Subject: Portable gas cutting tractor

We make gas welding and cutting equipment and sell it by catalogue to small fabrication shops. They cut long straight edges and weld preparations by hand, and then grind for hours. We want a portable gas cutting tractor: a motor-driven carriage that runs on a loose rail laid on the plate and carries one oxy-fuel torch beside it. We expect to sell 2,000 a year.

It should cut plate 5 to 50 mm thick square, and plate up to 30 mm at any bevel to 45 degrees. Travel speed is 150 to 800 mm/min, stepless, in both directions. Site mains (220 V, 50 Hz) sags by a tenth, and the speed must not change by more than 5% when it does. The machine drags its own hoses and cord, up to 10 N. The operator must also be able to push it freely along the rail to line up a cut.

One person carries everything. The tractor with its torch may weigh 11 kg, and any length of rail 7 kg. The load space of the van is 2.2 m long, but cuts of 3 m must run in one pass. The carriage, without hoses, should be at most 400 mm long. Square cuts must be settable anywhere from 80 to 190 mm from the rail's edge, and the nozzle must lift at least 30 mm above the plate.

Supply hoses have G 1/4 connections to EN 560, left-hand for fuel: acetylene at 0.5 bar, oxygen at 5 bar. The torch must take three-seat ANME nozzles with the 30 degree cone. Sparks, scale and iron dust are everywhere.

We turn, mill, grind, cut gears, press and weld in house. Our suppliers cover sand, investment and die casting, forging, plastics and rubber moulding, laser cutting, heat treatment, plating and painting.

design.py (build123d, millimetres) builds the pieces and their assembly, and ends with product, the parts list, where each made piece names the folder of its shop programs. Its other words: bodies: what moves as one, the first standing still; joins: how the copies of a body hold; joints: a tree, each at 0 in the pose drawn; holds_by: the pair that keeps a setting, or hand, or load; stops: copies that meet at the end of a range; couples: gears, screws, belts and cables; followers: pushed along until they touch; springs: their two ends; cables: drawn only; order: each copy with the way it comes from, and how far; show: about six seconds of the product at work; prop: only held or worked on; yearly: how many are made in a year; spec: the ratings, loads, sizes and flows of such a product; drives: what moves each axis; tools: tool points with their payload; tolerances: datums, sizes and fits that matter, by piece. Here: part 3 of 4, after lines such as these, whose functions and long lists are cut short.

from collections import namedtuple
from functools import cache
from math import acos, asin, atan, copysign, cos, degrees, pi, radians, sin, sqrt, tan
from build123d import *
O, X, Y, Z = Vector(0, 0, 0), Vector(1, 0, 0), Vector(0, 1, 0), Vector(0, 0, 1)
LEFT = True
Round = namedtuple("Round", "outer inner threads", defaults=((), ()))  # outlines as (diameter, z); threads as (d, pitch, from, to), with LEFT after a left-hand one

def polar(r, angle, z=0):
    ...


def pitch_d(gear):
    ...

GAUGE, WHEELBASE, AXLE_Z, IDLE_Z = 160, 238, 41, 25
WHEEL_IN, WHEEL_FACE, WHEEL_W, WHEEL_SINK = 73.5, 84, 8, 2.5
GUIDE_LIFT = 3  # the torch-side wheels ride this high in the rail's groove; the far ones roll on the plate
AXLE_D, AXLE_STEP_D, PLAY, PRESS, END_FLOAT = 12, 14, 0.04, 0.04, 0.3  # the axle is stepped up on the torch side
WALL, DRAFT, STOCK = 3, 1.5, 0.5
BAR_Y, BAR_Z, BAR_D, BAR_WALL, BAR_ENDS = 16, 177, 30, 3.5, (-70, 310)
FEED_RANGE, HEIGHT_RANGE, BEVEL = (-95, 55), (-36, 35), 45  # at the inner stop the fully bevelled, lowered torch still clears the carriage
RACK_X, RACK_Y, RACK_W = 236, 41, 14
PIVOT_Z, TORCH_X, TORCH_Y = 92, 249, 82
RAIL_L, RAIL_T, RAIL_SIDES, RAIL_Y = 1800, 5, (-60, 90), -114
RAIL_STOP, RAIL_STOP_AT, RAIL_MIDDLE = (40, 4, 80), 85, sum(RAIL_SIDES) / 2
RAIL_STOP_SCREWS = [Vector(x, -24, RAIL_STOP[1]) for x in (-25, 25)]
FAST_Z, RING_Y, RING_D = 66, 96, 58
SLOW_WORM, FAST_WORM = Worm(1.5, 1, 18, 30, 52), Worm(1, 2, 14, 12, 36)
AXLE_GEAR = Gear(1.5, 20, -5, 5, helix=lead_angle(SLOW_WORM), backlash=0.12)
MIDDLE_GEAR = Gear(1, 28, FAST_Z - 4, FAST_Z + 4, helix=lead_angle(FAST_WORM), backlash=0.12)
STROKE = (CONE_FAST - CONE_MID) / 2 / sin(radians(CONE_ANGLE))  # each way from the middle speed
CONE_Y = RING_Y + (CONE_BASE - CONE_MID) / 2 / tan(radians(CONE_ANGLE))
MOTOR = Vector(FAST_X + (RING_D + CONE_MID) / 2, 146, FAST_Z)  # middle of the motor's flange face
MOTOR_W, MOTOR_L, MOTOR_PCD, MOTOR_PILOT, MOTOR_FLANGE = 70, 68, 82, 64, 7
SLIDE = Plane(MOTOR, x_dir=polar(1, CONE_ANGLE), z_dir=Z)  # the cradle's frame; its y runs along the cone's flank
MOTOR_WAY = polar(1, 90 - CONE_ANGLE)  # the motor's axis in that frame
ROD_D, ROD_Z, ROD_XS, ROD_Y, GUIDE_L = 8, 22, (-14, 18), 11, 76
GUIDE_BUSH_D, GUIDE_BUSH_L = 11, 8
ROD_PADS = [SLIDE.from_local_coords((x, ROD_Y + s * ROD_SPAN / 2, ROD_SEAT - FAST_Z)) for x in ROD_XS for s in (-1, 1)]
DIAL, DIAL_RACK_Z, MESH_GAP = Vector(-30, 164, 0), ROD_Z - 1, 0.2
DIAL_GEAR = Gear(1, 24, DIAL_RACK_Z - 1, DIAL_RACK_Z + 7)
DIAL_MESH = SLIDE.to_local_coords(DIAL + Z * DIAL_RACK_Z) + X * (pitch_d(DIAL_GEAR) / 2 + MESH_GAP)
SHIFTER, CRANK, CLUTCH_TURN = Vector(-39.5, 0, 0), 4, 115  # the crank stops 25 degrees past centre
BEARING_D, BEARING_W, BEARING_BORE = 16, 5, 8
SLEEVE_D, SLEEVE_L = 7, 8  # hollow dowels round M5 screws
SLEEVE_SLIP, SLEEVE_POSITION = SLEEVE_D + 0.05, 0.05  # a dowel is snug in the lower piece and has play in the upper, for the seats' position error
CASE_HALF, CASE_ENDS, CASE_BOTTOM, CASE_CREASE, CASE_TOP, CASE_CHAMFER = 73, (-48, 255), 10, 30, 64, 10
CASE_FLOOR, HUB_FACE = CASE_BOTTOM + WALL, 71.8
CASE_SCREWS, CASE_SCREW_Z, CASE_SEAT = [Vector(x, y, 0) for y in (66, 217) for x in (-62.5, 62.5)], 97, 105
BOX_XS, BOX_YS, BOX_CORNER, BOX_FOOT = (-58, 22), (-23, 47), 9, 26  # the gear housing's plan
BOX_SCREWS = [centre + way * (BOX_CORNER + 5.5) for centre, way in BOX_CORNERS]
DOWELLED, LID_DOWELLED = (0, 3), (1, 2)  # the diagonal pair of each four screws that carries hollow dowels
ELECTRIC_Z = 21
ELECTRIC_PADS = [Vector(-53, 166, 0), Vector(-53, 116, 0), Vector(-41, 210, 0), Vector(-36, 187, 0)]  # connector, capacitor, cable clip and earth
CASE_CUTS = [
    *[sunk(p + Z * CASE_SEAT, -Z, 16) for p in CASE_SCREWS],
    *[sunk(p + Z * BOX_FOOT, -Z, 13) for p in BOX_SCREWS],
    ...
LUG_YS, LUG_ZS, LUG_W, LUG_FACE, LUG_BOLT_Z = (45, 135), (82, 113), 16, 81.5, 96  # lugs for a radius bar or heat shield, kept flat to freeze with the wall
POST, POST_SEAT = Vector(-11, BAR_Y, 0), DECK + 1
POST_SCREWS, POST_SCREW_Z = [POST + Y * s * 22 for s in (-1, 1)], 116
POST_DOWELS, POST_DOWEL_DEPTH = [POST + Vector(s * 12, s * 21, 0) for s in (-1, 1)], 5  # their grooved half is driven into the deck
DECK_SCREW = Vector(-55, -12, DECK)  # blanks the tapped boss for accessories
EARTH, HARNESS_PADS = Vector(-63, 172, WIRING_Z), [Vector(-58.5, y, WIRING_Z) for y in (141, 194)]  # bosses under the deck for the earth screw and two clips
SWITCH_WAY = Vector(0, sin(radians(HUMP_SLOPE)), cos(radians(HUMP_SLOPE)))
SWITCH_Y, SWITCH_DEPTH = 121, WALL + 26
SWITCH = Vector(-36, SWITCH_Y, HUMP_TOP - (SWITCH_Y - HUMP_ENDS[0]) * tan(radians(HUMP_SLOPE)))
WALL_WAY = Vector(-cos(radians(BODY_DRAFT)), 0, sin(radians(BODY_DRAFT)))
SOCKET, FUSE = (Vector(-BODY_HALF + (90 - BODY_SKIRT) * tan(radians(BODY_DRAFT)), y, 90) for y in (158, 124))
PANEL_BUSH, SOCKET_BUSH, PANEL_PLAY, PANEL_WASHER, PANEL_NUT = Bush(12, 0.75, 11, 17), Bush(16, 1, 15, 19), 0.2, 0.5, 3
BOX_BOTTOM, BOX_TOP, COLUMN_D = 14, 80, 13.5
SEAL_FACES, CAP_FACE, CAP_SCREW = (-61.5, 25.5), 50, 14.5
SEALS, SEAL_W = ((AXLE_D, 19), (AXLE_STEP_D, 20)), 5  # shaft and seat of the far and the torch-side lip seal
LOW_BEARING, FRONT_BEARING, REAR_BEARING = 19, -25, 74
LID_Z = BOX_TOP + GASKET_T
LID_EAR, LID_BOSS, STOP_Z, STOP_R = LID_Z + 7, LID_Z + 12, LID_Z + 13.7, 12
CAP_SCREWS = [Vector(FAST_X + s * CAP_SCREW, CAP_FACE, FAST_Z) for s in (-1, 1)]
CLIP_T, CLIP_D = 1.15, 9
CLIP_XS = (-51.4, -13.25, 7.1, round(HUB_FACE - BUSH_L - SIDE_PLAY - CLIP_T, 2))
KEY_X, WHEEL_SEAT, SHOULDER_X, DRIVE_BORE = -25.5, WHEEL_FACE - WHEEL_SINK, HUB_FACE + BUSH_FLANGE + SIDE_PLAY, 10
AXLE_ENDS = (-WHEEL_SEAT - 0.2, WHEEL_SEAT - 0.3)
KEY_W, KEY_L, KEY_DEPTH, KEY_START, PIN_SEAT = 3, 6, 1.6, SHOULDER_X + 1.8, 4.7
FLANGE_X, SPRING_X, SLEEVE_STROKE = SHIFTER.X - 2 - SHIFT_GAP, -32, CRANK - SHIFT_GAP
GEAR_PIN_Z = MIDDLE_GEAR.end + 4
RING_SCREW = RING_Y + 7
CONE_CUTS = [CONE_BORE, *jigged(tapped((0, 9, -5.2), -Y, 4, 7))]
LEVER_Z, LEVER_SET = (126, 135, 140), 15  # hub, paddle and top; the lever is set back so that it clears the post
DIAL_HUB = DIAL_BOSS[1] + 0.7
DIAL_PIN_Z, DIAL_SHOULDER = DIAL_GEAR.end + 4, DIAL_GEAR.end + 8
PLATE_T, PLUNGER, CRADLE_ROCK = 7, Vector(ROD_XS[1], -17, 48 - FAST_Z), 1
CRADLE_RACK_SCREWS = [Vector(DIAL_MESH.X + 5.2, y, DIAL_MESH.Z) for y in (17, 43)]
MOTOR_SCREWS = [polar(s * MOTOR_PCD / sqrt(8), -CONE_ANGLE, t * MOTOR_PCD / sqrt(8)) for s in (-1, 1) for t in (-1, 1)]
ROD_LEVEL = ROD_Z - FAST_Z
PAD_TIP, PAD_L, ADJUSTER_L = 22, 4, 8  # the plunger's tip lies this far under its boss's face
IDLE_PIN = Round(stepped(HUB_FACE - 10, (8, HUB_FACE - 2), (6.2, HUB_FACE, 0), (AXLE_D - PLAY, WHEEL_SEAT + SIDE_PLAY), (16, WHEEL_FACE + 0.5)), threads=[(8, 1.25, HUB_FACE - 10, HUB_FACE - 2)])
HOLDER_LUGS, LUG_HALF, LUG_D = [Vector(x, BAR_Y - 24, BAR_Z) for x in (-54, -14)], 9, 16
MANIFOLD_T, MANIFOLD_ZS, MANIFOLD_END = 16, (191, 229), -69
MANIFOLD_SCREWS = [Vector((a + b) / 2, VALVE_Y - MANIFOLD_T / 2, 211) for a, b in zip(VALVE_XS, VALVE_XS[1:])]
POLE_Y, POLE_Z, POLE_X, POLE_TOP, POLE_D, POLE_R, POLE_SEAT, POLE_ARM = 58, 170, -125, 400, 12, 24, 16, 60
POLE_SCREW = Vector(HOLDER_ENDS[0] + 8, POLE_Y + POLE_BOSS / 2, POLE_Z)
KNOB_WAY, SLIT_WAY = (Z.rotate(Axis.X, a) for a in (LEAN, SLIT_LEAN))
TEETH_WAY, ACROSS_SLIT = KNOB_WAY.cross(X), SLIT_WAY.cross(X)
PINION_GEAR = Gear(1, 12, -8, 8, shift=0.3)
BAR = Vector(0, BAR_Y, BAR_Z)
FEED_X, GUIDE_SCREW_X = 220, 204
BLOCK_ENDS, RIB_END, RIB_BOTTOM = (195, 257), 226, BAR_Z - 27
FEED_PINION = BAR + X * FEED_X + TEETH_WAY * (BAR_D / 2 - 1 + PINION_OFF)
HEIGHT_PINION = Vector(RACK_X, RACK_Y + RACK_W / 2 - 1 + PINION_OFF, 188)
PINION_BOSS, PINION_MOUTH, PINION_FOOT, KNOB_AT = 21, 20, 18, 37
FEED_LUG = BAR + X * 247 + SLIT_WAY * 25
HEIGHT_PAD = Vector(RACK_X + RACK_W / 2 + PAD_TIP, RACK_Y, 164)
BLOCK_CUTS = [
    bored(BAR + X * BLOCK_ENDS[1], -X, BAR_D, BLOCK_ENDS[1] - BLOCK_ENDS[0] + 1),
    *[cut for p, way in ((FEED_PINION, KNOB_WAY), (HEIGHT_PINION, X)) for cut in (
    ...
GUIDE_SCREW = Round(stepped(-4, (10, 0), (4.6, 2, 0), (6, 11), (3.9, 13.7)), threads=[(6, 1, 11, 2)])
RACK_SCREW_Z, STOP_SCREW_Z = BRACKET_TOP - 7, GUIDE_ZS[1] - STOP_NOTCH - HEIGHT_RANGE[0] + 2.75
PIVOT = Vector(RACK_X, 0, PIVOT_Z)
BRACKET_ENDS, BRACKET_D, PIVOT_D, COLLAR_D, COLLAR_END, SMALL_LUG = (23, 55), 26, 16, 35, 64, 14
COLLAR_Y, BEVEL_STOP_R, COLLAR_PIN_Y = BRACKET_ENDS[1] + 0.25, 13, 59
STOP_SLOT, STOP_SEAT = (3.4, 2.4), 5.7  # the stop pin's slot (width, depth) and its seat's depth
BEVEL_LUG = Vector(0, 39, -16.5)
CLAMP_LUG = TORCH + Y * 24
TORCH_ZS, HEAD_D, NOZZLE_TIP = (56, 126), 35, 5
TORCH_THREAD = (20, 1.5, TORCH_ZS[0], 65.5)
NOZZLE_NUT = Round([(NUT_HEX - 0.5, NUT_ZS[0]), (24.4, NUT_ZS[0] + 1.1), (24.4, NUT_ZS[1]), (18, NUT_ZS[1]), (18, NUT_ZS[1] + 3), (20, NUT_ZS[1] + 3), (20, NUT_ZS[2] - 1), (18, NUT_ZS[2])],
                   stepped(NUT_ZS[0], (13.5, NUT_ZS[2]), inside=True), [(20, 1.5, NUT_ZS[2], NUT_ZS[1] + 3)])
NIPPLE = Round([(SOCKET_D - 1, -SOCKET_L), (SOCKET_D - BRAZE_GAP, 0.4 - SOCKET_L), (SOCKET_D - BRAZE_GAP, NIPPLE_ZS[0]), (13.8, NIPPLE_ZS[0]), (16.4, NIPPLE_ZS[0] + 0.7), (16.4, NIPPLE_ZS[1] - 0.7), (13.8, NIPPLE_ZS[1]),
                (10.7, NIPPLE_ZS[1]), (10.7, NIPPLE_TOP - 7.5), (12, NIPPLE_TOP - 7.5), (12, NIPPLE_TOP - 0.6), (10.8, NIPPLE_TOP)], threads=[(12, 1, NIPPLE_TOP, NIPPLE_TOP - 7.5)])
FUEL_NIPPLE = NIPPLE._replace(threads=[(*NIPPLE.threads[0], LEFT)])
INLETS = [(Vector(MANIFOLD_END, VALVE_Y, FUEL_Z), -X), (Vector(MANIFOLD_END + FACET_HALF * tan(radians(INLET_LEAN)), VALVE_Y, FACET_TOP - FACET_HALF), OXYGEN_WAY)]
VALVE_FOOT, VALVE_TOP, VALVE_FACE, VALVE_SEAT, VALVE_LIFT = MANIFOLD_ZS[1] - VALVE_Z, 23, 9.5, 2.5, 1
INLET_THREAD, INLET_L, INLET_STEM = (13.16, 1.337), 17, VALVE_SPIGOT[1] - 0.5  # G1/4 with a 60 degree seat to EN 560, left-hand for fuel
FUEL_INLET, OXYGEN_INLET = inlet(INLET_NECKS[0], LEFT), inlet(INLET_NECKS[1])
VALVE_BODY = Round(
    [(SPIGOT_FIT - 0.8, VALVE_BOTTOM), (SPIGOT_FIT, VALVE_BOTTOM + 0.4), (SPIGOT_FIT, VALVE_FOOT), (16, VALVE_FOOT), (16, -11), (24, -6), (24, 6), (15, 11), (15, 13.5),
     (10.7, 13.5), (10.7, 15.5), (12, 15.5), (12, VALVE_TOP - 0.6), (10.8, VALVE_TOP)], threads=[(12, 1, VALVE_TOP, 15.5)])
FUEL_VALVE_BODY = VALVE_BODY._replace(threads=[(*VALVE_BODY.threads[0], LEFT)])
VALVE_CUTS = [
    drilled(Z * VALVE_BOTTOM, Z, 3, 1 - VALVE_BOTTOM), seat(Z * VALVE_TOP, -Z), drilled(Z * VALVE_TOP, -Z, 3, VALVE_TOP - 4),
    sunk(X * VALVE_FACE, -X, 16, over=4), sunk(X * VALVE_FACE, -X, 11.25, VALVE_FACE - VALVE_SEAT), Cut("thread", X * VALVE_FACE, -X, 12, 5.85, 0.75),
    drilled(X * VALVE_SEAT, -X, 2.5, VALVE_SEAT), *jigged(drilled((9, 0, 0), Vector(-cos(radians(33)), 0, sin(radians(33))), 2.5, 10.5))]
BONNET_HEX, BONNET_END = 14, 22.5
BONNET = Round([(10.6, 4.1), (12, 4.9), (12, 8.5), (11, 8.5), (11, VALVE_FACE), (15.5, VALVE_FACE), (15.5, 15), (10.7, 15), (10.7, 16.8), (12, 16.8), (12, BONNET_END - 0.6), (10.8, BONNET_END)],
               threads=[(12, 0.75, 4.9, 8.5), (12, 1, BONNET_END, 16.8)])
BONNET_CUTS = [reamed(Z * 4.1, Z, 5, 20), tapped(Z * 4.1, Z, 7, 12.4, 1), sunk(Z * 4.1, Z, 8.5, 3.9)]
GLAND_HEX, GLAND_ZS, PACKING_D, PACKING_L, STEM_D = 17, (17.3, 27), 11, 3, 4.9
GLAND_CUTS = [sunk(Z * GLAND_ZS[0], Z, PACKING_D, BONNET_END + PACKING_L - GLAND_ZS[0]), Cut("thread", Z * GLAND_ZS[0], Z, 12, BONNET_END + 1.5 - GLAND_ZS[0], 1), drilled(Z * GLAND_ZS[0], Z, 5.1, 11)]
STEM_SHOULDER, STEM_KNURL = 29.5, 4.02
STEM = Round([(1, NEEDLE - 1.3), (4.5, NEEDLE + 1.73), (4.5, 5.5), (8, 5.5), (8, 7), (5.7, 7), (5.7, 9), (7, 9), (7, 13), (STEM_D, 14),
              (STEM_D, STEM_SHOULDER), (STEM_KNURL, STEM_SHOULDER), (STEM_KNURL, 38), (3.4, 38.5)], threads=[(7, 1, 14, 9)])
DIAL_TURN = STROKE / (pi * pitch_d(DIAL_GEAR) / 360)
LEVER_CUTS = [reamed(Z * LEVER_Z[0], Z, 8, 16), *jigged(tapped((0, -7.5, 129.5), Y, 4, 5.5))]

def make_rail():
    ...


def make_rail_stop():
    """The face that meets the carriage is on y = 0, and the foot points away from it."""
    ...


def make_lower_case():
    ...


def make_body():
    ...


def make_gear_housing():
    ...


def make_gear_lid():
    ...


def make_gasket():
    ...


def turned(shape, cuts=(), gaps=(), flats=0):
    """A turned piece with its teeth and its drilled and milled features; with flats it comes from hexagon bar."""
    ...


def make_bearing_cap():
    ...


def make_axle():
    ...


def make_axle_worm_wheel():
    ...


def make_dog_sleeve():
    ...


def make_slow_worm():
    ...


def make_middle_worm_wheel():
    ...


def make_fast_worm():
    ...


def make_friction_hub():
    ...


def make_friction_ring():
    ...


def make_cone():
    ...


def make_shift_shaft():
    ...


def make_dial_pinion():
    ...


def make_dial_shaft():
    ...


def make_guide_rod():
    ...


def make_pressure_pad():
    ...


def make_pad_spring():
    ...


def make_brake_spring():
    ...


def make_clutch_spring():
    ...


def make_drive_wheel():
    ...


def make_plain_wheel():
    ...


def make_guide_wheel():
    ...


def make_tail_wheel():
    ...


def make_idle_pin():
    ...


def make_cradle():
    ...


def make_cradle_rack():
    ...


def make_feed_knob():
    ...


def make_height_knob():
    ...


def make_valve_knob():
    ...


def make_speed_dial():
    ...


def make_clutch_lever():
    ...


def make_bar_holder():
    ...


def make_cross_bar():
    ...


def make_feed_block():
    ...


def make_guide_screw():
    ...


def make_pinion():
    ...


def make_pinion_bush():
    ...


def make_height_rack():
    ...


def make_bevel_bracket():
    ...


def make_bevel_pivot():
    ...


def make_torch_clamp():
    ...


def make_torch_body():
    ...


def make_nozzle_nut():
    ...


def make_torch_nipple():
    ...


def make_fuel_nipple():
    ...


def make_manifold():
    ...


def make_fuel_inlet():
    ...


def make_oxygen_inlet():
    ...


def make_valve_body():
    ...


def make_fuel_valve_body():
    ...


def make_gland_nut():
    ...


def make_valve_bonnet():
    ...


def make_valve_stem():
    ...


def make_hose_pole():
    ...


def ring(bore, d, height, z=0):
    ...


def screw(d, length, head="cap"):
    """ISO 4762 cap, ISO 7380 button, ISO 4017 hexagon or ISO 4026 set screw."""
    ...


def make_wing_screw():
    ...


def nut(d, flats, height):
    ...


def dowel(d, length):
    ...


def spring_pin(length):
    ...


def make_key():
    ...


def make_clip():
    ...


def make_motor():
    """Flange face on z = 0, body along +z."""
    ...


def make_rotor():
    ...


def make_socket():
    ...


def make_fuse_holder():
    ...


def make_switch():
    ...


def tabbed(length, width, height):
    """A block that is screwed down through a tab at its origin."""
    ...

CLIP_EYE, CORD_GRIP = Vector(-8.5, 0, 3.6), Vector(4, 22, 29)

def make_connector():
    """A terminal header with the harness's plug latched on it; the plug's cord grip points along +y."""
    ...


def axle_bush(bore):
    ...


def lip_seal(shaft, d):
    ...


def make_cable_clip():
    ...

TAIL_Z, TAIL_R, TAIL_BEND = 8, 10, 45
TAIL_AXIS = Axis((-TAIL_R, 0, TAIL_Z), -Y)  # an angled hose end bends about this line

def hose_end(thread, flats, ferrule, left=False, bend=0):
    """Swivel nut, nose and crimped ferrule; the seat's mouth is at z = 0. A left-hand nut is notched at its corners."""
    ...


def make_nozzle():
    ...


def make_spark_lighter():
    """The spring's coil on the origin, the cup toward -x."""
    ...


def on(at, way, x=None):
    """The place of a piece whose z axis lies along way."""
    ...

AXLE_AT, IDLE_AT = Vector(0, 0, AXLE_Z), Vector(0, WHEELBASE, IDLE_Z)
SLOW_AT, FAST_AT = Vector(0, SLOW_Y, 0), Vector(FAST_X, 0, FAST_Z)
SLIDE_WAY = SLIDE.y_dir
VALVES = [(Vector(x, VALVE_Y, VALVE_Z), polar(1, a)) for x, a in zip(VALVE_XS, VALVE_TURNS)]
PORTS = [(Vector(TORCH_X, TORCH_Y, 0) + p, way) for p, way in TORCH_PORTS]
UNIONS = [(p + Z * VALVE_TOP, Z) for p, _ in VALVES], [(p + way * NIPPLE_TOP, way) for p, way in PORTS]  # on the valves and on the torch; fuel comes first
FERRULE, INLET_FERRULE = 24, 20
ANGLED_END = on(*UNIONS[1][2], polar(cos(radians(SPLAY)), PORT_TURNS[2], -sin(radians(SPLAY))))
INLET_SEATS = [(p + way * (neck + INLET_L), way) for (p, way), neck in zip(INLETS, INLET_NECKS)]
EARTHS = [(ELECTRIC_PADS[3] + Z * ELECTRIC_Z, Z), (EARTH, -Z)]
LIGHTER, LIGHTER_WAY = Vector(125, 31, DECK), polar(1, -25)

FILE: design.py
if __name__ == "__main__":
    axle, slow, fast, slide = on(AXLE_AT, X, Z), on(SLOW_AT, Z, -Y), on(FAST_AT, Y, X), SLIDE.location
    motor, cone, dial, shifter = on(MOTOR, Y, -X), on((MOTOR.X, CONE_Y, FAST_Z), -Y, X), on(DIAL, Z, SLIDE.x_dir), Pos(SHIFTER)
    feed, height, pivot, torch = on(FEED_PINION, KNOB_WAY, -TEETH_WAY), on(HEIGHT_PINION, X, -Y), Pos(PIVOT), Pos(TORCH_X, TORCH_Y, 0)
    ring_hub, lever = on(FAST_AT, Y, -X), shifter * Rot(0, 0, -LEVER_SET)
    bearings = [slow * Pos(Z * LOW_BEARING), slow * Pos(Z * (LID_Z + END_FLOAT)), fast * Pos(Z * FRONT_BEARING), fast * Pos(Z * REAR_BEARING)]
    valves, plungers = [on(p, way, Z) for p, way in VALVES], [slide * Pos(PLUNGER), on(HEIGHT_PAD, X)]
    rail, rod, pad_, pinion, bush, idle_pin = make_rail(), make_guide_rod(), make_pressure_pad(), make_pinion(), make_pinion_bush(), make_idle_pin()
    valve_body, bonnet, stem, valve_knob, nipple = make_valve_body(), make_valve_bonnet(), make_valve_stem(), make_valve_knob(), make_torch_nipple()
    wing, clip, inner, outer = make_wing_screw(), make_clip(), ring(BEARING_BORE, 10.6, BEARING_W), ring(11, BEARING_D, BEARING_W)
    wheel_bush, sleeve, wave, wheel_washer = ring(AXLE_D, 15 + PRESS, 8, WHEEL_IN), ring(5.3, SLEEVE_D, SLEEVE_L), ring(8.4, 16, 0.5), ring(5.3, 15, 1.2)
    end, fuel_end, gland, packing = hose_end(12, 14, FERRULE), hose_end(12, 14, FERRULE, LEFT), make_gland_nut(), ring(STEM_D - 0.04, PACKING_D, PACKING_L, BONNET_END)
    panel_nuts, socket_nut, cable_clip = [on(SWITCH, SWITCH_WAY), on(FUSE - WALL_WAY * WALL, -WALL_WAY)], on(SOCKET - WALL_WAY * WALL, -WALL_WAY), make_cable_clip()
    grub = lambda r: Pos(0, r, 0) * Rot(-90, 0, 0)  # a set screw whose tip meets a flat 3.5 from the axis
    rail_stop = make_rail_stop()
    rail_ends = [Pos(RAIL_MIDDLE, RAIL_Y - RAIL_L + RAIL_STOP_AT, RAIL_T), Pos(RAIL_MIDDLE, RAIL_Y + RAIL_L - RAIL_STOP_AT, RAIL_T) * Rot(0, 0, 180)]
    assembly = Compound(children=[
        *[Pos(0, RAIL_Y - k * RAIL_L, 0) * rail for k in (0, 1)],  # Rail
        *[place * rail_stop for place in rail_ends],  # Rail stop
        *[place * Pos(p) * screw(4, 8) for place in rail_ends for p in RAIL_STOP_SCREWS],  # Rail screw
        make_lower_case(),  # Lower case-1
        make_body(),  # Body-1
        *[on(p + Z * CASE_SCREW_Z, -Z) * screw(5, 20) for p in CASE_SCREWS],  # Case screw
        *[Pos(spots[k] + Z * (z - 4)) * sleeve for spots, z, pair in ((CASE_SCREWS, CASE_SEAT, DOWELLED), (BOX_SCREWS, BOX_FOOT, DOWELLED), (BOX_SCREWS, BOX_TOP, LID_DOWELLED)) for k in pair],  # Hollow dowel
        *[on((LUG_FACE, y, LUG_BOLT_Z), X) * ring(6.4, 12, 1.6) for y in LUG_YS],  # Lug washer
        *[on((LUG_FACE + 1.6, y, LUG_BOLT_Z), X) * screw(6, 10, "hex") for y in LUG_YS],  # Lug bolt
        Pos(DECK_SCREW) * screw(5, 8, "button"),  # Deck screw-1
        on(AXLE_AT + X * HUB_FACE, X) * axle_bush(AXLE_STEP_D),  # Drive bush-1
        on(AXLE_AT - X * HUB_FACE, -X) * axle_bush(AXLE_D),  # Axle bush-1
        axle * make_axle(),  # Axle-1
        axle * make_drive_wheel(),  # Drive wheel-1
        Pos(KEY_START, 0, AXLE_Z + DRIVE_BORE / 2 - KEY_DEPTH) * make_key(),  # Wheel key-1
        on(AXLE_AT, -X) * make_plain_wheel(),  # Plain wheel-1
        *[on(AXLE_AT + X * x, way) * wheel_washer for x, way in zip((WHEEL_SEAT, AXLE_ENDS[0]), (X, -X))],  # Wheel washer
        *[on(AXLE_AT + X * x + way * 1.2, way) * screw(5, 8, "button") for x, way in zip((WHEEL_SEAT, AXLE_ENDS[0]), (X, -X))],  # Wheel screw
        on(IDLE_AT, X) * make_guide_wheel(),  # Guide wheel-1
        on(IDLE_AT, -X) * make_tail_wheel(),  # Tail wheel-1
        *[on(p, way) * wheel_bush for p, way in ((AXLE_AT, -X), (IDLE_AT, X), (IDLE_AT, -X))],  # Wheel bush
        *[on(IDLE_AT, way) * idle_pin for way in (X, -X)],  # Idle pin
        make_gear_housing(),  # Gear housing-1
        Pos(Z * BOX_TOP) * make_gasket(),  # Gasket-1
        make_gear_lid(),  # Gear lid-1
        *[Pos(p + Z * LID_EAR) * screw(5, 75) for p in BOX_SCREWS],  # Gearbox screw
        on(AXLE_AT + X * SEAL_FACES[0], X) * lip_seal(*SEALS[0]),  # Axle seal-1
        on(AXLE_AT + X * SEAL_FACES[1], -X) * lip_seal(*SEALS[1]),  # Drive seal-1
        on(AXLE_AT, X, Y) * make_axle_worm_wheel(),  # Axle worm wheel-1
        axle * make_dog_sleeve(),  # Dog sleeve-1
        Pos(KEY_X, 0, AXLE_Z + PIN_SEAT) * screw(4, 8),  # Sleeve pin-1
        axle * Pos(Z * (CLIP_XS[0] + CLIP_T)) * make_clutch_spring(),  # Clutch spring-1
        *[axle * Pos(Z * (x + CLIP_T - 1.1)) * clip for x in CLIP_XS],  # Clip
        slow * make_slow_worm(),  # Slow worm-1
        on(SLOW_AT, Z, -X) * make_middle_worm_wheel(),  # Middle worm wheel-1
        slow * on((-8, 0, GEAR_PIN_Z), X) * spring_pin(16),  # Gear pin-1
        fast * make_fast_worm(),  # Fast worm-1
        *[place * inner for place in bearings],  # Bearing inner ring
        *[place * outer for place in bearings],  # Bearing outer ring
        fast * make_bearing_cap(),  # Bearing cap-1
        *[on(p + Y * 4, Y) * screw(4, 10) for p in CAP_SCREWS],  # Cap screw
        fast * Pos(Z * 82) * ring(7.6, 14.2, 4),  # Worm seal-1
        ring_hub * make_friction_hub(),  # Friction hub-1
        fast * make_friction_ring(),  # Friction ring-1
        lever * make_shift_shaft(),  # Shift shaft-1
        shifter * Pos(0, CRANK, 55) * dowel(4, 12),  # Shift pin-1
        shifter * on((-4, 0, STOP_Z), X) * spring_pin(20),  # Stop pin-1
        lever * make_clutch_lever(),  # Clutch lever-1
        *[slide * on((x, ROD_Y, ROD_LEVEL), Y, Z) * rod for x in ROD_XS],  # Guide rod
        *[Pos(p + Z * 6) * screw(4, 14) for p in ROD_PADS],  # Rod screw
        slide * make_cradle(),  # Cradle-1
        *[slide * on((ROD_XS[0], ROD_Y + s * GUIDE_L / 2, ROD_LEVEL), Y * -s) * ring(ROD_D, GUIDE_BUSH_D + PRESS, GUIDE_BUSH_L) for s in (-1, 1)],  # Guide bush
        slide * Pos(DIAL_MESH) * make_cradle_rack(),  # Cradle rack-1
        *[slide * Pos(p + Z * 6) * screw(3, 12) for p in CRADLE_RACK_SCREWS],  # Rack screw
        *[place * Pos(Z * -PAD_TIP) * pad_ for place in plungers],  # Pressure pad
        plungers[0] * Pos(Z * (PAD_L - PAD_TIP)) * make_pad_spring(),  # Pad spring-1
        plungers[1] * Pos(Z * (PAD_L - PAD_TIP)) * make_brake_spring(),  # Brake spring-1
        *[place * screw(8, ADJUSTER_L, "set") for place in plungers],  # Adjuster
        motor * make_motor(),  # Motor-1
        motor * make_rotor(),  # Motor rotor-1
        *[slide * on(p + MOTOR_WAY * MOTOR_FLANGE, MOTOR_WAY) * screw(5, 14) for p in MOTOR_SCREWS],  # Motor screw
        cone * make_cone(),  # Cone-1
        dial * make_dial_shaft(),  # Dial shaft-1
        dial * make_dial_pinion(),  # Dial pinion-1
        dial * on((-6, 0, DIAL_PIN_Z), X) * spring_pin(12),  # Dial pin-1
        dial * Pos(Z * DIAL_HUB) * make_speed_dial(),  # Speed dial-1
        *[place * wave for place in (dial * Pos(Z * (DIAL_HUB - 0.6)), feed * Pos(Z * (KNOB_AT - 0.6)), height * Pos(Z * (KNOB_AT - 0.6)))],  # Wave washer
        *[place * grub(8.5) * screw(4, 5, "set") for place in (
            ring_hub * Pos(Z * RING_SCREW), cone * Pos(CONE_CUTS[1].at.Z * Z), lever * Pos(LEVER_CUTS[1].at.Z * Z) * Rot(0, 0, 180),
            dial * Pos(Z * (DIAL_HUB + 3.5)), feed * Pos(Z * (KNOB_AT + 3.5)), height * Pos(Z * (KNOB_AT + 3.5)))],  # Set screw
        on(SWITCH, SWITCH_WAY, X) * make_switch(),  # Switch-1
        on(SOCKET, WALL_WAY, Y) * make_socket(),  # Mains socket-1
        on(SOCKET, WALL_WAY) * turned(Round([(12.9, 2.5), (12.9, 8), (16, 8), (16, 3), (19, 3), (19, 16), (15, 17), (15, 32), (9, 38)])),  # Mains plug-1
        on(FUSE, WALL_WAY, Y) * make_fuse_holder(),  # Fuse holder-1
        *[place * ring(PANEL_BUSH.d + PANEL_PLAY, PANEL_BUSH.nut, PANEL_WASHER) for place in panel_nuts],  # Panel washer
        *[place * Pos(Z * PANEL_WASHER) * nut(PANEL_BUSH.d, PANEL_BUSH.nut, PANEL_NUT) for place in panel_nuts],  # Panel nut
        socket_nut * ring(SOCKET_BUSH.d + PANEL_PLAY, SOCKET_BUSH.nut + 2, PANEL_WASHER),  # Socket washer-1
        socket_nut * Pos(Z * PANEL_WASHER) * nut(SOCKET_BUSH.d, SOCKET_BUSH.nut, PANEL_NUT),  # Socket nut-1
        Pos(ELECTRIC_PADS[1] + Z * ELECTRIC_Z) * tabbed(36, 14, 25),  # Capacitor-1
        Pos(ELECTRIC_PADS[0] + Z * ELECTRIC_Z) * make_connector(),  # Connector-1
        *[place * cable_clip for place in (Pos(ELECTRIC_PADS[2] + Z * ELECTRIC_Z), *[on(p, -Z, -X) for p in HARNESS_PADS])],  # Cable clip
        *[on(p, way) * screw(4, 8) for p, way in (
            *[(p + Z * (ELECTRIC_Z + 2), Z) for p in ELECTRIC_PADS[:3]], *[(p + way * 1.3, way) for p, way in EARTHS], *[(p - Z * 2, -Z) for p in HARNESS_PADS])],  # Electrics screw
        *[on(p, way) * ring(4.3, 9, 0.8) for p, way in EARTHS],  # Earth tag
        *[on(p + way * 0.8, way) * ring(4.3, 8, 0.5) for p, way in EARTHS],  # Lock washer
        make_bar_holder(),  # Bar holder-1
        *[on(p + Z * POST_SCREW_Z, -Z) * screw(8, 20) for p in POST_SCREWS],  # Post screw
        *[Pos(p + Z * (POST_SEAT - POST_DOWEL_DEPTH)) * dowel(4, 10) for p in POST_DOWELS],  # Post dowel
        on(BAR, X, TEETH_WAY) * make_cross_bar(),  # Cross bar-1
        *[on(p + way * LUG_HALF, way, x) * wing for p, way, x in (
            *[(p, Z, polar(1, 20)) for p in HOLDER_LUGS], (FEED_LUG, -ACROSS_SLIT, SLIT_WAY),
            (PIVOT + BEVEL_LUG, X, Vector(0, 4, 1)), (PIVOT + CLAMP_LUG, X, Vector(0, 4, 1)))],  # Wing screw
        make_feed_block(),  # Feed block-1
        Pos(GUIDE_SCREW_X, BAR_Y, RIB_BOTTOM) * make_guide_screw(),  # Guide screw-1
        *[place * pinion for place in (feed, height)],  # Pinion
        *[place * bush for place in (feed, height)],  # Pinion bush
        feed * Pos(Z * KNOB_AT) * make_feed_knob(),  # Feed knob-1
        height * Pos(Z * KNOB_AT) * make_height_knob(),  # Height knob-1
        Pos(RACK_X, RACK_Y, 0) * make_height_rack(),  # Height rack-1
        on((RACK_X, RACK_Y + RACK_W / 2, STOP_SCREW_Z), Y) * screw(3, 6),  # Stop screw-1
        pivot * make_bevel_bracket(),  # Bevel bracket-1
        on((RACK_X, RACK_Y - 10, RACK_SCREW_Z), -Y) * screw(4, 12, "button"),  # Bracket screw-1
        pivot * on((0, BRACKET_ENDS[1] - STOP_SEAT, BEVEL_STOP_R), Y) * dowel(3, 8),  # Bevel stop-1
        on(PIVOT, Y, X) * make_bevel_pivot(),  # Bevel pivot-1
        pivot * make_torch_clamp(),  # Torch clamp-1
        pivot * on((-15, COLLAR_PIN_Y, 0), X) * spring_pin(30),  # Collar pin-1
        torch * make_torch_body(),  # Torch body-1
        torch * make_nozzle(),  # Nozzle-1
        torch * make_nozzle_nut(),  # Nozzle nut-1
        on(*PORTS[0]) * make_fuel_nipple(),  # Fuel nipple-1
        *[on(p, way) * nipple for p, way in PORTS[1:]],  # Torch nipple
        make_manifold(),  # Manifold-1
        *[on(p + Y * MANIFOLD_T, Y) * screw(5, 25) for p in MANIFOLD_SCREWS],  # Manifold screw
        on(VALVES[0][0], Z, VALVES[0][1]) * make_fuel_valve_body(),  # Fuel valve body-1
        *[on(p, Z, way) * valve_body for p, way in VALVES[1:]],  # Valve body
        *[place * bonnet for place in valves],  # Valve bonnet
        *[place * stem for place in valves],  # Valve stem
        *[place * packing for place in valves],  # Stem ring
        *[place * gland for place in valves],  # Gland nut
        *[place * Pos(Z * STEM_SHOULDER) * valve_knob for place in valves],  # Valve knob
        *[on(*unions[0]) * fuel_end for unions in UNIONS],  # Fuel union
        *[on(p, way) * end for p, way in (*UNIONS[0][1:], UNIONS[1][1])],  # Hose end
        ANGLED_END * hose_end(12, 14, FERRULE, bend=TAIL_BEND),  # Angled hose end-1
        on(*INLETS[0], Y) * make_fuel_inlet(),  # Fuel inlet-1
        on(*INLETS[1], Y) * make_oxygen_inlet(),  # Oxygen inlet-1
        on(*INLET_SEATS[0], Y) * hose_end(INLET_THREAD[0], 17, INLET_FERRULE, LEFT),  # Fuel hose end-1
        on(*INLET_SEATS[1], Y) * hose_end(INLET_THREAD[0], 17, INLET_FERRULE),  # Oxygen hose end-1
        Pos(0, POLE_Y, 0) * make_hose_pole(),  # Hose pole-1
        on(POLE_SCREW + Y * 0.9, Y) * screw(5, 16, "set"),  # Pole screw-1
        on(LIGHTER, Z, LIGHTER_WAY) * make_spark_lighter(),  # Spark lighter-1
    ])


# ---------------------------------------------------------------- the product
def each(name, *numbers):
    return [f"{name}-{k}" for k in numbers]


def one(*names):
    return [f"{name}-1" for name in names]


def made(name, material, finish, **more):
    return {name: {"folder": name.lower().replace(" ", "_"), "material": material, "finish": finish, **more}}


def thread(male, d, pitch, start, end, left=False):
    return {"male": male, "d": d, "pitch": pitch, "from": [0, 0, start], "to": [0, 0, end], **({"left": True} if left else {})}


def threads(shape, cuts=(), *more):
    """The threads that a piece shares with other made pieces."""
    inside = [{"male": False, "d": c.d, "pitch": c.pitch, "from": c.at, "to": c.at + c.way * c.depth} for c in cuts if c.kind in ("tap", "thread")]
    return {"threads": [*(thread(True, *t) for t in (shape.threads if shape else ())), *inside, *more]}


def dowel_seats(cuts):
    """The closely placed seats of a piece's hollow dowels; the first pair and the face round it are its datums."""
    seats = [c for c in cuts if c.kind == "ream" and c.d in (SLEEVE_D, SLEEVE_SLIP)]
    walls = [c.at + c.way * c.depth / 2 + X * c.d / 2 for c in seats]
    return {"datums": [seats[0].at + X * (SLEEVE_D / 2 + 1), *walls[:2]], "features": [{"at": p, "position": SLEEVE_POSITION} for p in walls]}


def put(copies, way=None, travel=30, **more):
    return {"put": [copies] if isinstance(copies, str) else copies, **({"from": way, "travel": travel} if way else {}), **more}


def group(name, steps, way, travel, **more):
    return [{"group": name, "steps": steps}, put("@" + name, way, travel, **more)]


def bearing(k):
    return [f"Bearing inner ring-{k}", f"Bearing outer ring-{k}"]


def hinge(name, parent, child, at, axis, **more):
    return {"name": name, "type": "hinge", "on": parent, "moves": child, "at": at, "axis": axis, **more}


def slider(name, parent, child, at, axis, span, **more):
    return {"name": name, "type": "slide", "on": parent, "moves": child, "at": at, "axis": axis, "range": list(span), **more}


def rolling(radius):
    """Degrees about +x that a wheel turns for a millimetre of travel."""
    return -degrees(1 / radius)


def cable(d, finish, *runs):
    """Each run is a body and its points; a point may be (place, direction)."""
    return {"d": d, "finish": finish, "through": [[body, *(p if len(tuple(p)) == 2 else [p])] for body, *points in runs for p in points]}


PAINT, CAST, STEEL, PHOSPHATE = "#77735f paint", "#6b685f paint", "steel", "#655b52 steel"
DIE_CAST, WAX_CAST, FREE, CASE_HARD, BRASS = "aluminium A380", "aluminium A356", "free-cutting steel 11SMnPb30", "case-hardening steel 16MnCr5", "brass C360"
MOTOR_NAME = "capacitor-run reversible induction motor 220 V 10 W 1500 rpm 0.057 N m, 70 frame, with thermal cut-out"
RACK_STEP, DIAL_STEP = (pi * pitch_d(g) / 360 for g in (PINION_GEAR, DIAL_GEAR))
GROOVE_CONTACT, CUT_LENGTH = (GUIDE_LIFT + RAIL_T) / 2, 600
CASE_LEAN = (CASE_TOP - RAIL_T - RAIL_STOP[0]) * tan(radians(DRAFT)) - 0.05  # the case's draft at the top of the rail stops, less a little play
TRAVEL = (RAIL_Y - RAIL_L + RAIL_STOP_AT - CASE_ENDS[0] - CASE_LEAN, RAIL_Y + RAIL_L - RAIL_STOP_AT - CASE_ENDS[1] + CASE_LEAN)
OUTLETS, TORCH_ENDS = ([(p + way * FERRULE, way) for p, way in unions] for unions in UNIONS)
ANGLED_MOUTH = ANGLED_END * Pos(TAIL_AXIS.position) * Rot(0, -TAIL_BEND, 0) * Pos(Z * FERRULE - TAIL_AXIS.position)
TORCH_ENDS[2] = (ANGLED_MOUTH.position, ANGLED_MOUTH.z_axis.direction)
SUPPLY_ENDS = [(p + way * INLET_FERRULE, way) for p, way in INLET_SEATS]
HOSE_LOOPS = [  # from the distributor over the bar holder, down through the tie, round the loop and up to the arch
    [(-38, 6, 326), (-22, -28, 300), (8, -42, 237), (47, -62, 178), (76, -78, 152), (126, -116, 108), (88, -122, 54), (42, -122, 89), (62, -106, 138), (84, -74, 160), (108, -6, 198)],
    [(-10, 6, 330), (9, -28, 303), (22, -40, 244), (53, -52, 188), (76, -65, 157), (116, -100, 118), (79, -102, 72), (34, -102, 108), (56, -94, 154), (84, -78, 178), (120, -14, 213)],
    [(10, 6, 328), (24, -28, 299), (37, -40, 246), (63, -48, 189), (86, -60, 156), (132, -103, 116), (85, -112, 62), (28, -113, 104), (54, -102, 147), (86, -84, 168), (124, -19, 204)]]
HOSE_ARCHES = [(170, 102, 228), (184, 66, 249), (184, 96, 240)]
TIE, TIE_WAY, TIE_R = Vector(76, -72, 165), Vector(3, 1, 1).normalized(), 22
FUEL, OXYGEN = "#c8692f rubber", "#4a5866 rubber"
on_wall = lambda p, depth, y=0, z=0: p - WALL_WAY * depth + Vector(0, y, z)
SWITCH_TAGS = [SWITCH - SWITCH_WAY * SWITCH_DEPTH + X * x for x in (-8, 0, 8)]
HEADER, CAPACITOR = (p + Z * ELECTRIC_Z for p in ELECTRIC_PADS[:2])
CLIPPED = ELECTRIC_PADS[2] + Z * ELECTRIC_Z + CLIP_EYE
HARNESS_EYES, HARNESS_END, HARNESS_TURN_Y = [p - CLIP_EYE for p in HARNESS_PADS], HEADER + CORD_GRIP, 219


def harness(dx=0, out=0):
    """From the rear clip round the service loop to the plug's cord grip; a wire lies dx beside the sleeve's middle, and out further round the bend."""
    top = HARNESS_EYES[1]
    centre, r = Vector(HARNESS_END.X + dx, HARNESS_TURN_Y, (top.Z + HARNESS_END.Z) / 2), (top.Z - HARNESS_END.Z) / 2 + out
    turn = [(centre + Z.rotate(Axis.X, -a) * r, Y.rotate(Axis.X, -a)) for a in range(0, 181, 45)]
    return [*[(top + Vector(dx, y, out), Y) for y in (-5, 5)], *turn, (HARNESS_END + Vector(dx, 0, -out), -Y)]


VALVE_NAMES = ("fuel valve", "heating valve", "cutting valve")
CRADLE = [*one("Cradle", "Cradle rack", "Pad spring", "Adjuster", "Motor"), *each("Guide bush", 1, 2), *each("Rack screw", 1, 2), *each("Motor screw", 1, 2, 3, 4)]
VALVE_BODIES, NIPPLES = ["Fuel valve body-1", *each("Valve body", 1, 2)], ["Fuel nipple-1", *each("Torch nipple", 1, 2)]
TORCH_UNIONS = ["Fuel union-2", "Hose end-3", "Angled hose end-1"]
ROTOR = [*one("Motor rotor", "Cone"), "Set screw-2"]

product = {
    "name": "Portable gas cutting tractor",
    "yearly": 2000,
    "pieces": {
        **made("Rail", "mild steel S235", "#55554c paint"), **made("Rail stop", "mild steel S235", "#55554c paint"),
        **made("Lower case", DIE_CAST, PAINT, **threads(None, CASE_CUTS)), **made("Body", DIE_CAST, PAINT),
        **made("Gear housing", DIE_CAST, "aluminium"), **made("Gear lid", DIE_CAST, "aluminium"), **made("Gasket", "card", "card"),
        **made("Axle", "steel C45", STEEL), **made("Idle pin", FREE, "zinc steel", **threads(IDLE_PIN)),
        **made("Drive wheel", "steel C45", PHOSPHATE), **made("Plain wheel", "steel C45", PHOSPHATE),
        **made("Guide wheel", "steel C45", PHOSPHATE), **made("Tail wheel", "steel C45", PHOSPHATE),
        **made("Axle worm wheel", "phosphor bronze", "bronze"), **made("Middle worm wheel", "phosphor bronze", "bronze"),
        **made("Slow worm", CASE_HARD, STEEL), **made("Fast worm", CASE_HARD, STEEL), **made("Cone", CASE_HARD, STEEL),
        **made("Dog sleeve", "alloy steel 42CrMo4", STEEL), **made("Shift shaft", FREE, "zinc steel"), **made("Clutch lever", "zinc", "chrome"),
        **made("Clutch spring", "spring steel", STEEL), **made("Pad spring", "spring steel", STEEL), **made("Brake spring", "spring steel", STEEL), **made("Pressure pad", BRASS, "brass"),
        **made("Bearing cap", "aluminium 6061-T6", "aluminium"), **made("Friction hub", "aluminium 6061-T6", "aluminium"),
        **made("Friction ring", "phenolic laminate", "brown plastic"),
        **made("Cradle", WAX_CAST, "aluminium"), **made("Guide rod", "stainless steel 303", "stainless steel"), **made("Cradle rack", BRASS, "brass"),
        **made("Dial pinion", FREE, "zinc steel"), **made("Dial shaft", FREE, "zinc steel"), **made("Speed dial", "zinc", "chrome"),
        **made("Bar holder", WAX_CAST, CAST), **made("Feed block", WAX_CAST, CAST, **threads(None, BLOCK_CUTS)),
        **made("Bevel bracket", WAX_CAST, CAST), **made("Torch clamp", WAX_CAST, CAST),
        **made("Cross bar", "mild steel S235", "chrome"), **made("Height rack", FREE, PHOSPHATE), **made("Guide screw", FREE, "zinc steel", **threads(GUIDE_SCREW)),
        **made("Pinion", FREE, "zinc steel"), **made("Pinion bush", BRASS, "nickel"), **made("Bevel pivot", FREE, PHOSPHATE),
        **made("Feed knob", "zinc", "chrome"), **made("Height knob", "zinc", "chrome"), **made("Valve knob", "zinc", "chrome"),
        **made("Torch body", BRASS, "brass", **threads(None, (), thread(False, *TORCH_THREAD))),

        **made("Nozzle nut", BRASS, "brass", **threads(NOZZLE_NUT)), **made("Torch nipple", BRASS, "brass", **threads(NIPPLE)), **made("Fuel nipple", BRASS, "brass", **threads(FUEL_NIPPLE)),
        # The supply hoses end in non-return tails. The two flashback arrestors (ISO 5175-1) come in the box, for the regulators' outlets, and are not modelled
        **made("Fuel inlet", BRASS, "nickel", **threads(FUEL_INLET[0])), **made("Oxygen inlet", BRASS, "nickel", **threads(OXYGEN_INLET[0])),
        **made("Manifold", BRASS, "nickel"), **made("Valve body", BRASS, "nickel", **threads(VALVE_BODY, VALVE_CUTS)),
        **made("Fuel valve body", BRASS, "nickel", **threads(FUEL_VALVE_BODY, VALVE_CUTS)),
        **made("Valve bonnet", BRASS, "nickel", **threads(BONNET, BONNET_CUTS)), **made("Gland nut", BRASS, "nickel", **threads(None, GLAND_CUTS)),
        **made("Valve stem", "stainless steel 303", "stainless steel", **threads(STEM)), **made("Hose pole", "mild steel S235", "zinc steel"),
        **{name: {"bought": size} for name, size in {
            "Rail screw": "ISO4762 M4x8", "Case screw": "ISO4762 M5x20", "Gearbox screw": "ISO4762 M5x75", "Cap screw": "ISO4762 M4x10", "Rod screw": "ISO4762 M4x14", "Rack screw": "ISO4762 M3x12",
            "Motor screw": "ISO4762 M5x14", "Electrics screw": "ISO4762 M4x8", "Post screw": "ISO4762 M8x20", "Manifold screw": "ISO4762 M5x25", "Stop screw": "ISO4762 M3x6",
            "Wheel screw": "ISO7380 M5x8", "Deck screw": "ISO7380 M5x8", "Sleeve pin": "ISO4762 M4x8", "Bracket screw": "ISO7380 M4x12", "Lug bolt": "ISO4017 M6x10", "Lug washer": "ISO7089 M6",
            "Adjuster": "ISO4026 M8x8", "Set screw": "ISO4026 M4x5", "Pole screw": "ISO4026 M5x16", "Wave washer": "DIN137 M8",
            "Bevel stop": "ISO2338 3x8", "Bearing inner ring": "BEARING 688", "Bearing outer ring": "BEARING 688"}.items()},
        # These pins are 0.15 to 0.3 over their holes until they are driven in; they are drawn as fitted
        **{name: {"bought": f"coiled spring pin ISO 8750 3 x {length}", "material": "spring steel", "finish": "blackened steel"} for name, length in (("Gear pin", 16), ("Dial pin", 12), ("Stop pin", 20), ("Collar pin", 30))},
        **{name: {"bought": f"grooved pin ISO 8741 4 x {length}", "material": FREE, "finish": STEEL} for name, length in (("Shift pin", 12), ("Post dowel", 10))},
        "Clip": {"bought": "DIN6799 9"},
        "Stem ring": {"bought": "PTFE gland packing ring 5 x 11 x 3, cleaned for oxygen", "material": "PTFE", "finish": "white plastic"},
        "Hollow dowel": {"bought": "hollow dowel 7 x 5.3 x 8", "material": "steel C45", "finish": STEEL},
        "Wheel key": {"bought": "parallel key DIN 6885 A 3 x 3 x 6", "material": "steel C45", "finish": STEEL},
        "Wheel washer": {"bought": "washer DIN 9021 M5", "material": "mild steel S235", "finish": "blackened steel"},
        "Axle bush": {"bought": "flanged sintered bronze bush 12 x 18 x 8", "material": "sintered bronze", "finish": "bronze"},
        "Drive bush": {"bought": "flanged sintered bronze bush 14 x 18 x 8", "material": "sintered bronze", "finish": "bronze"},
        "Wheel bush": {"bought": "sintered bronze bush 12 x 15 x 8", "material": "sintered bronze", "finish": "bronze"},
        "Guide bush": {"bought": "sintered bronze bush 8 x 11 x 8", "material": "sintered bronze", "finish": "bronze"},
        "Axle seal": {"bought": "shaft seal 12 x 19 x 5", "material": "rubber NBR", "finish": "black rubber"},
        "Drive seal": {"bought": "shaft seal 14 x 20 x 5", "material": "rubber NBR", "finish": "black rubber"},
        "Worm seal": {"bought": "shaft seal 8 x 14 x 4", "material": "rubber NBR", "finish": "black rubber"},
        "Wing screw": {"bought": "wing screw M6 x 18 with round wings 40 across", "material": "mild steel S235", "finish": "#6b685f steel", "threads": [thread(True, 6, 1, 0, -18)]},
        "Motor": {"bought": MOTOR_NAME, "material": "mild steel S235", "finish": "dark grey paint", "grams": 650},
        "Motor rotor": {"bought": MOTOR_NAME, "material": "steel C45", "finish": STEEL, "grams": 200},
        "Switch": {"bought": "toggle switch on-off-on 250 V 3 A, M12 bush with a flat, and ball cap", "material": "bakelite", "finish": "#c9a63a plastic", "grams": 22, "threads": [thread(True, 12, 0.75, 5, -WALL)]},
        "Mains socket": {"bought": "metal panel socket 3-pin 250 V 5 A, M16 with a flat", "material": "zinc", "finish": "nickel", "grams": 14, "threads": [thread(True, 16, 1, -10, 0), thread(True, 16, 1, 8, 2)]},
        "Mains plug": {"bought": "metal cord plug 3-pin 250 V 5 A with cord clamp and coupling ring", "material": "zinc", "finish": "nickel", "grams": 18, "threads": [thread(False, 16, 1, 3, 8)]},
        "Fuse holder": {"bought": "panel fuse holder 5 x 20 with fuse T 500 mA 250 V, M12 with a flat", "material": "bakelite", "finish": "black plastic", "grams": 9, "threads": [thread(True, 12, 0.75, -10, 0)]},
        "Panel nut": {"bought": "panel nut M12 x 0.75", "material": BRASS, "finish": "nickel", "threads": [thread(False, 12, 0.75, 0, 3)]},
        "Socket nut": {"bought": "panel nut M16 x 1", "material": BRASS, "finish": "nickel", "threads": [thread(False, 16, 1, 0, 3)]},
        "Panel washer": {"bought": "internal-tooth panel lock washer 12 x 17 x 0.5", "material": "spring steel", "finish": "zinc steel"},
        "Socket washer": {"bought": "internal-tooth panel lock washer 16 x 21 x 0.5", "material": "spring steel", "finish": "zinc steel"},
        "Capacitor": {"bought": "motor run capacitor CBB61 1 uF 450 V", "material": "PBT-GF30 V0", "finish": "black plastic", "grams": 18},
        "Connector": {"bought": "terminal block 4-way 250 V 6 A with keyed, latching plug and cord grip", "material": "PA6 V0", "finish": "white plastic", "grams": 18},
        "Lock washer": {"bought": "toothed lock washer DIN 6797 A M4", "material": "spring steel", "finish": "zinc steel"},
        "Cable clip": {"bought": "P-clip for a 5 mm cable, M4", "material": "PA6", "finish": "black plastic"},
        "Earth tag": {"bought": "ring terminal M4", "material": "copper", "finish": "tin"},
        "Spark lighter": {"bought": "flint spark lighter for gas torches", "material": "spring steel", "finish": "zinc steel", "prop": True},
        "Nozzle": {"bought": "three-seat cutting nozzle ANME size 2", "material": "copper", "finish": "copper"},
        # Hose ends seal metal to metal on their 60 degree noses. Every fuel connection is left-hand, with a notched nut, and fits no oxygen port
        "Hose end": {"bought": "crimped hose end 5 mm with swivel nut M12 x 1", "material": BRASS, "finish": "brass", "threads": [thread(False, 12, 1, -7, 1)]},
        "Angled hose end": {"bought": "crimped 45 degree hose end 5 mm with swivel nut M12 x 1", "material": BRASS, "finish": "brass", "threads": [thread(False, 12, 1, -7, 1)]},
        "Fuel union": {"bought": "crimped hose end 5 mm with notched swivel nut M12 x 1 left-hand", "material": BRASS, "finish": "brass", "threads": [thread(False, 12, 1, -7, 1, LEFT)]},
        "Fuel hose end": {"bought": "crimped non-return hose tail EN 560 with notched swivel nut G1/4 left-hand", "material": BRASS, "finish": "brass", "threads": [thread(False, *INLET_THREAD, -7, 1, LEFT)]},
        "Oxygen hose end": {"bought": "crimped non-return hose tail EN 560 with swivel nut G1/4", "material": BRASS, "finish": "brass", "threads": [thread(False, *INLET_THREAD, -7, 1)]},
    },
    "bodies": {
        "track": [*each("Rail", 1, 2), *each("Rail stop", 1, 2), *each("Rail screw", 1, 2, 3, 4)],
        "carriage": [
            *one("Lower case", "Body", "Gear housing", "Gasket", "Gear lid", "Bearing cap", "Worm seal", "Switch", "Mains socket", "Mains plug", "Fuse holder", "Socket nut", "Capacitor",
                 "Socket washer", "Axle bush", "Drive bush", "Axle seal", "Drive seal",
                 "Connector", "Bar holder", "Cross bar", "Manifold", "Fuel inlet", "Oxygen inlet", "Fuel hose end", "Oxygen hose end", "Hose pole", "Pole screw", "Wave washer", "Deck screw", "Fuel union"),
            *[c for name in ("Earth tag", "Lock washer", "Lug washer", "Lug bolt", "Idle pin", "Cap screw", "Guide rod", "Panel washer", "Panel nut", "Post screw", "Post dowel", "Wing screw", "Manifold screw", "Hose end") for c in each(name, 1, 2)],
            *VALVE_BODIES, *[c for name in ("Valve bonnet", "Stem ring", "Gland nut", "Cable clip") for c in each(name, 1, 2, 3)], *each("Electrics screw", *range(1, 8)),
            *[c for name in ("Case screw", "Gearbox screw", "Bearing outer ring", "Rod screw") for c in each(name, 1, 2, 3, 4)], *each("Hollow dowel", *range(1, 7))],
        "axle": [*one("Axle", "Drive wheel", "Wheel key", "Sleeve pin", "Clutch spring"), *each("Wheel washer", 1, 2), *each("Wheel screw", 1, 2), *each("Clip", 1, 2, 3, 4)],
        "dog sleeve": one("Dog sleeve"),
        "axle gear": one("Axle worm wheel"),
        "plain wheel": one("Plain wheel", "Wheel bush"),
        "guide wheel": ["Guide wheel-1", "Wheel bush-2"],
        "tail wheel": ["Tail wheel-1", "Wheel bush-3"],
        "slow shaft": [*one("Slow worm", "Middle worm wheel", "Gear pin"), *each("Bearing inner ring", 1, 2)],
        "fast shaft": [*one("Fast worm", "Friction hub", "Friction ring", "Set screw"), *each("Bearing inner ring", 3, 4)],
        "shifter": [*one("Shift shaft", "Shift pin", "Stop pin", "Clutch lever"), "Set screw-3"],
        "cradle": CRADLE,
        "plunger": one("Pressure pad"),
        "rotor": ROTOR,
        "dial": [*one("Dial shaft", "Dial pinion", "Dial pin", "Speed dial"), "Set screw-4"],
        "feed block": [*one("Feed block", "Guide screw"), *each("Pinion bush", 1, 2), *each("Wave washer", 2, 3), "Wing screw-3", "Pressure pad-2", "Brake spring-1", "Adjuster-2"],
        "feed knob": [*one("Pinion", "Feed knob"), "Set screw-5"],
        "height knob": ["Pinion-2", "Height knob-1", "Set screw-6"],
        "height rack": [*one("Height rack", "Stop screw", "Bevel bracket", "Bracket screw", "Bevel stop"), "Wing screw-4"],
        "torch": [*one("Bevel pivot", "Torch clamp", "Collar pin", "Torch body", "Nozzle", "Nozzle nut"), *NIPPLES, *TORCH_UNIONS, "Wing screw-5"],
        "lighter": one("Spark lighter"),
        **{f"needle {k}": [f"{name}-{k}" for name in ("Valve stem", "Valve knob")] for k in (1, 2, 3)},
    },
    "joins": [
        # Each sintered bush is pressed in on a shouldered m5 mandrel, and its bore is sized last, to H7 (ISO 2795); it is drawn as sized
        *[[a, "Lower case-1", "press"] for a in one("Axle bush", "Drive bush")], *[[a, "Cradle-1", "press"] for a in each("Guide bush", 1, 2)],
        *[[a, "Gear housing-1", "press"] for a in (*one("Axle seal", "Drive seal"), *each("Bearing outer ring", 1, 3))],
        ["Bearing outer ring-2", "Gear lid-1", "press"], ["Bearing inner ring-4", "Fast worm-1", "press"], ["Worm seal-1", "Bearing cap-1", "press"],
        *[[f"Wheel bush-{k}", wheel_, "press"] for k, wheel_ in enumerate(one("Plain wheel", "Guide wheel", "Tail wheel"), 1)],
        ["Dial pin-1", "Dial shaft-1", "press"], ["Dial pin-1", "Dial pinion-1", "press"], ["Gear pin-1", "Slow worm-1", "press"], ["Gear pin-1", "Middle worm wheel-1", "press"],
        ["Shift pin-1", "Shift shaft-1", "press"], ["Stop pin-1", "Shift shaft-1", "press"], ["Friction ring-1", "Friction hub-1", "glue"],
        *[[a, "Body-1", "press"] for a in each("Post dowel", 1, 2)], *[[a, "Feed block-1", "press"] for a in each("Pinion bush", 1, 2)],
        ["Bevel stop-1", "Bevel bracket-1", "press"], ["Collar pin-1", "Torch clamp-1", "press"], ["Collar pin-1", "Bevel pivot-1", "press"],
        ["Bar holder-1", "Cross bar-1", "clamp"], ["Torch clamp-1", "Torch body-1", "clamp"],  # with their wing screws slack, bar and torch can be slid and turned
        *[[f"Valve knob-{k}", f"Valve stem-{k}", "press"] for k in (1, 2, 3)],
        *[[a, "Axle-1", "glue"] for a in (*each("Wheel screw", 1, 2), "Sleeve pin-1")], *[[a, "Lower case-1", "glue"] for a in each("Idle pin", 1, 2)],
        ["Set screw-1", "Friction hub-1", "glue"], ["Set screw-2", "Cone-1", "glue"], ["Adjuster-1", "Cradle-1", "glue"], ["Adjuster-2", "Feed block-1", "glue"],
        *[[f"Valve bonnet-{k}", a, "glue"] for k, a in enumerate(VALVE_BODIES, 1)],
        # Silver brazed by torch, in jigs that clock the valves; distributor and torch are then cleaned for oxygen and leak tested, to the air and from port to port
        *[[a, "Manifold-1", "solder"] for a in (*VALVE_BODIES, *one("Fuel inlet", "Oxygen inlet"))], *[[a, "Torch body-1", "solder"] for a in NIPPLES],
    ],
    "joints": [
        slider("travel", "track", "carriage", (GAUGE / 2, 0, GUIDE_LIFT), Y, TRAVEL, lifts_off=True),
        hinge("axle", "carriage", "axle", AXLE_AT, X), hinge("axle gear", "carriage", "axle gear", AXLE_AT, X), hinge("plain wheel", "carriage", "plain wheel", AXLE_AT, X),
        hinge("guide wheel", "carriage", "guide wheel", IDLE_AT, X), hinge("tail wheel", "carriage", "tail wheel", IDLE_AT, X),
        hinge("slow shaft", "carriage", "slow shaft", SLOW_AT + Z * AXLE_Z, Z), hinge("fast shaft", "carriage", "fast shaft", FAST_AT, Y),
        hinge("speed dial", "carriage", "dial", DIAL + Z * DIAL_HUB, Z, range=[-DIAL_TURN, DIAL_TURN], holds_by=["Wave washer-1", "Speed dial-1"]),
        # The cradle both slides and rocks on its first rod, and carries the plunger, which runs on the second and so presses the cone on the ring with some 24 N.
        slider("cone shift", "carriage", "plunger", SLIDE.from_local_coords((ROD_XS[1], ROD_Y, ROD_LEVEL)), SLIDE_WAY, (-STROKE, STROKE)),
        hinge("cone pressure", "plunger", "cradle", SLIDE.from_local_coords((ROD_XS[0], ROD_Y, ROD_LEVEL)), SLIDE_WAY, range=[0, CRADLE_ROCK]),
        hinge("rotor", "cradle", "rotor", MOTOR, Y),
        hinge("clutch", "carriage", "shifter", SHIFTER + Z * LID_Z, Z, range=[0, CLUTCH_TURN]),
        slider("dog sleeve", "axle", "dog sleeve", AXLE_AT + X * KEY_X, X, (-SLEEVE_STROKE, 0)),
        hinge("feed knob", "feed block", "feed knob", FEED_PINION, KNOB_WAY, range=[-v / RACK_STEP for v in FEED_RANGE[::-1]], holds_by=["Wave washer-2", "Feed knob-1"]),
        slider("cross feed", "carriage", "feed block", BAR + X * FEED_X, X, FEED_RANGE),
        # Upright, the nozzle meets the plate 5 below its place; the rest of the stroke brings the bevelled torch down to the same distance.
        hinge("height knob", "feed block", "height knob", HEIGHT_PINION, X, range=[-v / RACK_STEP for v in HEIGHT_RANGE[::-1]], holds_by=["Wave washer-3", "Height knob-1"], after={"bevel": BEVEL}),
        slider("height", "feed block", "height rack", (RACK_X, RACK_Y, HEIGHT_PINION.Z), Z, HEIGHT_RANGE, holds_by=["Pressure pad-2", "Height rack-1"]),
        # The wing screws of bevel and feed block are slackened to move them and tightened after; they have no joints of their own
        hinge("bevel", "height rack", "torch", PIVOT + Y * RACK_Y, -Y, range=[0, BEVEL], holds_by=["Bevel bracket-1", "Bevel pivot-1"]),
        *[{"name": name, "type": "screw", "on": "carriage", "moves": f"needle {k}", "at": p, "axis": way, "pitch": 1, "range": [-360 * VALVE_LIFT, 360], "holds_by": [f"Stem ring-{k}", f"Valve stem-{k}"]}
          for k, (name, (p, way)) in enumerate(zip(VALVE_NAMES, VALVES), 1)],
        slider("lighter", "carriage", "lighter", LIGHTER, LIGHTER_WAY, (0, 300), loose=True),
    ],
    "stops": [
        *[{"joint": "travel", "at": v, "between": [f"Rail stop-{k}", "Lower case-1"]} for k, v in enumerate(TRAVEL, 1)],
        *[{"joint": "cone shift", "at": v, "between": ["Cradle-1", "Lower case-1"]} for v in (-STROKE, STROKE)],
        *[{"joint": "clutch", "at": v, "between": ["Stop pin-1", "Gear lid-1"]} for v in (0, CLUTCH_TURN)],
        *[{"joint": "cross feed", "at": v, "between": ["Guide screw-1", "Cross bar-1"]} for v in FEED_RANGE],
        {"joint": "height", "at": HEIGHT_RANGE[0], "between": ["Stop screw-1", "Feed block-1"]}, {"joint": "height", "at": HEIGHT_RANGE[1], "between": ["Bevel bracket-1", "Feed block-1"]},
        *[{"joint": "bevel", "at": v, "between": ["Bevel stop-1", "Torch clamp-1"]} for v in (0, BEVEL)],
    ],
    # The motor drives the wheel; the train is listed from the travel back to the rotor
    "couples": [
        {"follows": "axle", "drive": "travel", "ratio": rolling(AXLE_Z - GROOVE_CONTACT), "between": ["Drive wheel-1", "Rail-1"], "friction": True},
        {"follows": "guide wheel", "drive": "travel", "ratio": rolling(IDLE_Z - GROOVE_CONTACT), "between": ["Guide wheel-1", "Rail-1"], "friction": True},
        {"follows": "axle gear", "drive": "axle", "ratio": 1, "between": ["Axle worm wheel-1", "Dog sleeve-1"]},
        {"follows": "slow shaft", "drive": "axle gear", "ratio": -AXLE_GEAR.teeth / SLOW_WORM.starts, "between": ["Slow worm-1", "Axle worm wheel-1"]},
        {"follows": "fast shaft", "drive": "slow shaft", "ratio": MIDDLE_GEAR.teeth / FAST_WORM.starts, "between": ["Fast worm-1", "Middle worm wheel-1"]},
        {"follows": "rotor", "drive": "fast shaft", "between": ["Cone-1", "Friction ring-1"], "friction": True},  # the ratio follows the dial; this is the middle speed's
        {"follows": "cone shift", "drive": "speed dial", "ratio": DIAL_STEP, "between": ["Cradle rack-1", "Dial pinion-1"]},
        {"follows": "cross feed", "drive": "feed knob", "ratio": -RACK_STEP, "between": ["Cross bar-1", "Pinion-1"]},
        {"follows": "height", "drive": "height knob", "ratio": -RACK_STEP, "between": ["Height rack-1", "Pinion-2"]},
    ],
    "followers": [
        {"joint": "dog sleeve", "between": ["Dog sleeve-1", "Shift pin-1"], "toward": 1},
        {"joint": "cone pressure", "between": ["Cone-1", "Friction ring-1"], "toward": -1}],
    "springs": [
        {"copy": "Clutch spring-1", "from": ["axle", AXLE_AT + X * (CLIP_XS[0] + CLIP_T)], "to": ["dog sleeve", AXLE_AT + X * SPRING_X]},
        {"copy": "Pad spring-1", "from": ["cradle", SLIDE.from_local_coords(PLUNGER - Z * ADJUSTER_L)], "to": ["plunger", SLIDE.from_local_coords(PLUNGER + Z * (PAD_L - PAD_TIP))]}],
    # The pull is what the drive wheel passes before it slips; motor and gearing could give some 100 N at top speed. There is no brake: the last worm locks itself.
    "drives": [{"joint": "travel", "by": ["Motor-1", "Motor rotor-1"], "rated": 11, "peak": 15, "speed": 800 / 60, "brake": False}],
    "tools": [{"on": "Nozzle-1", "at": [TORCH_X, TORCH_Y, NOZZLE_TIP], "payload_kg": 0}],
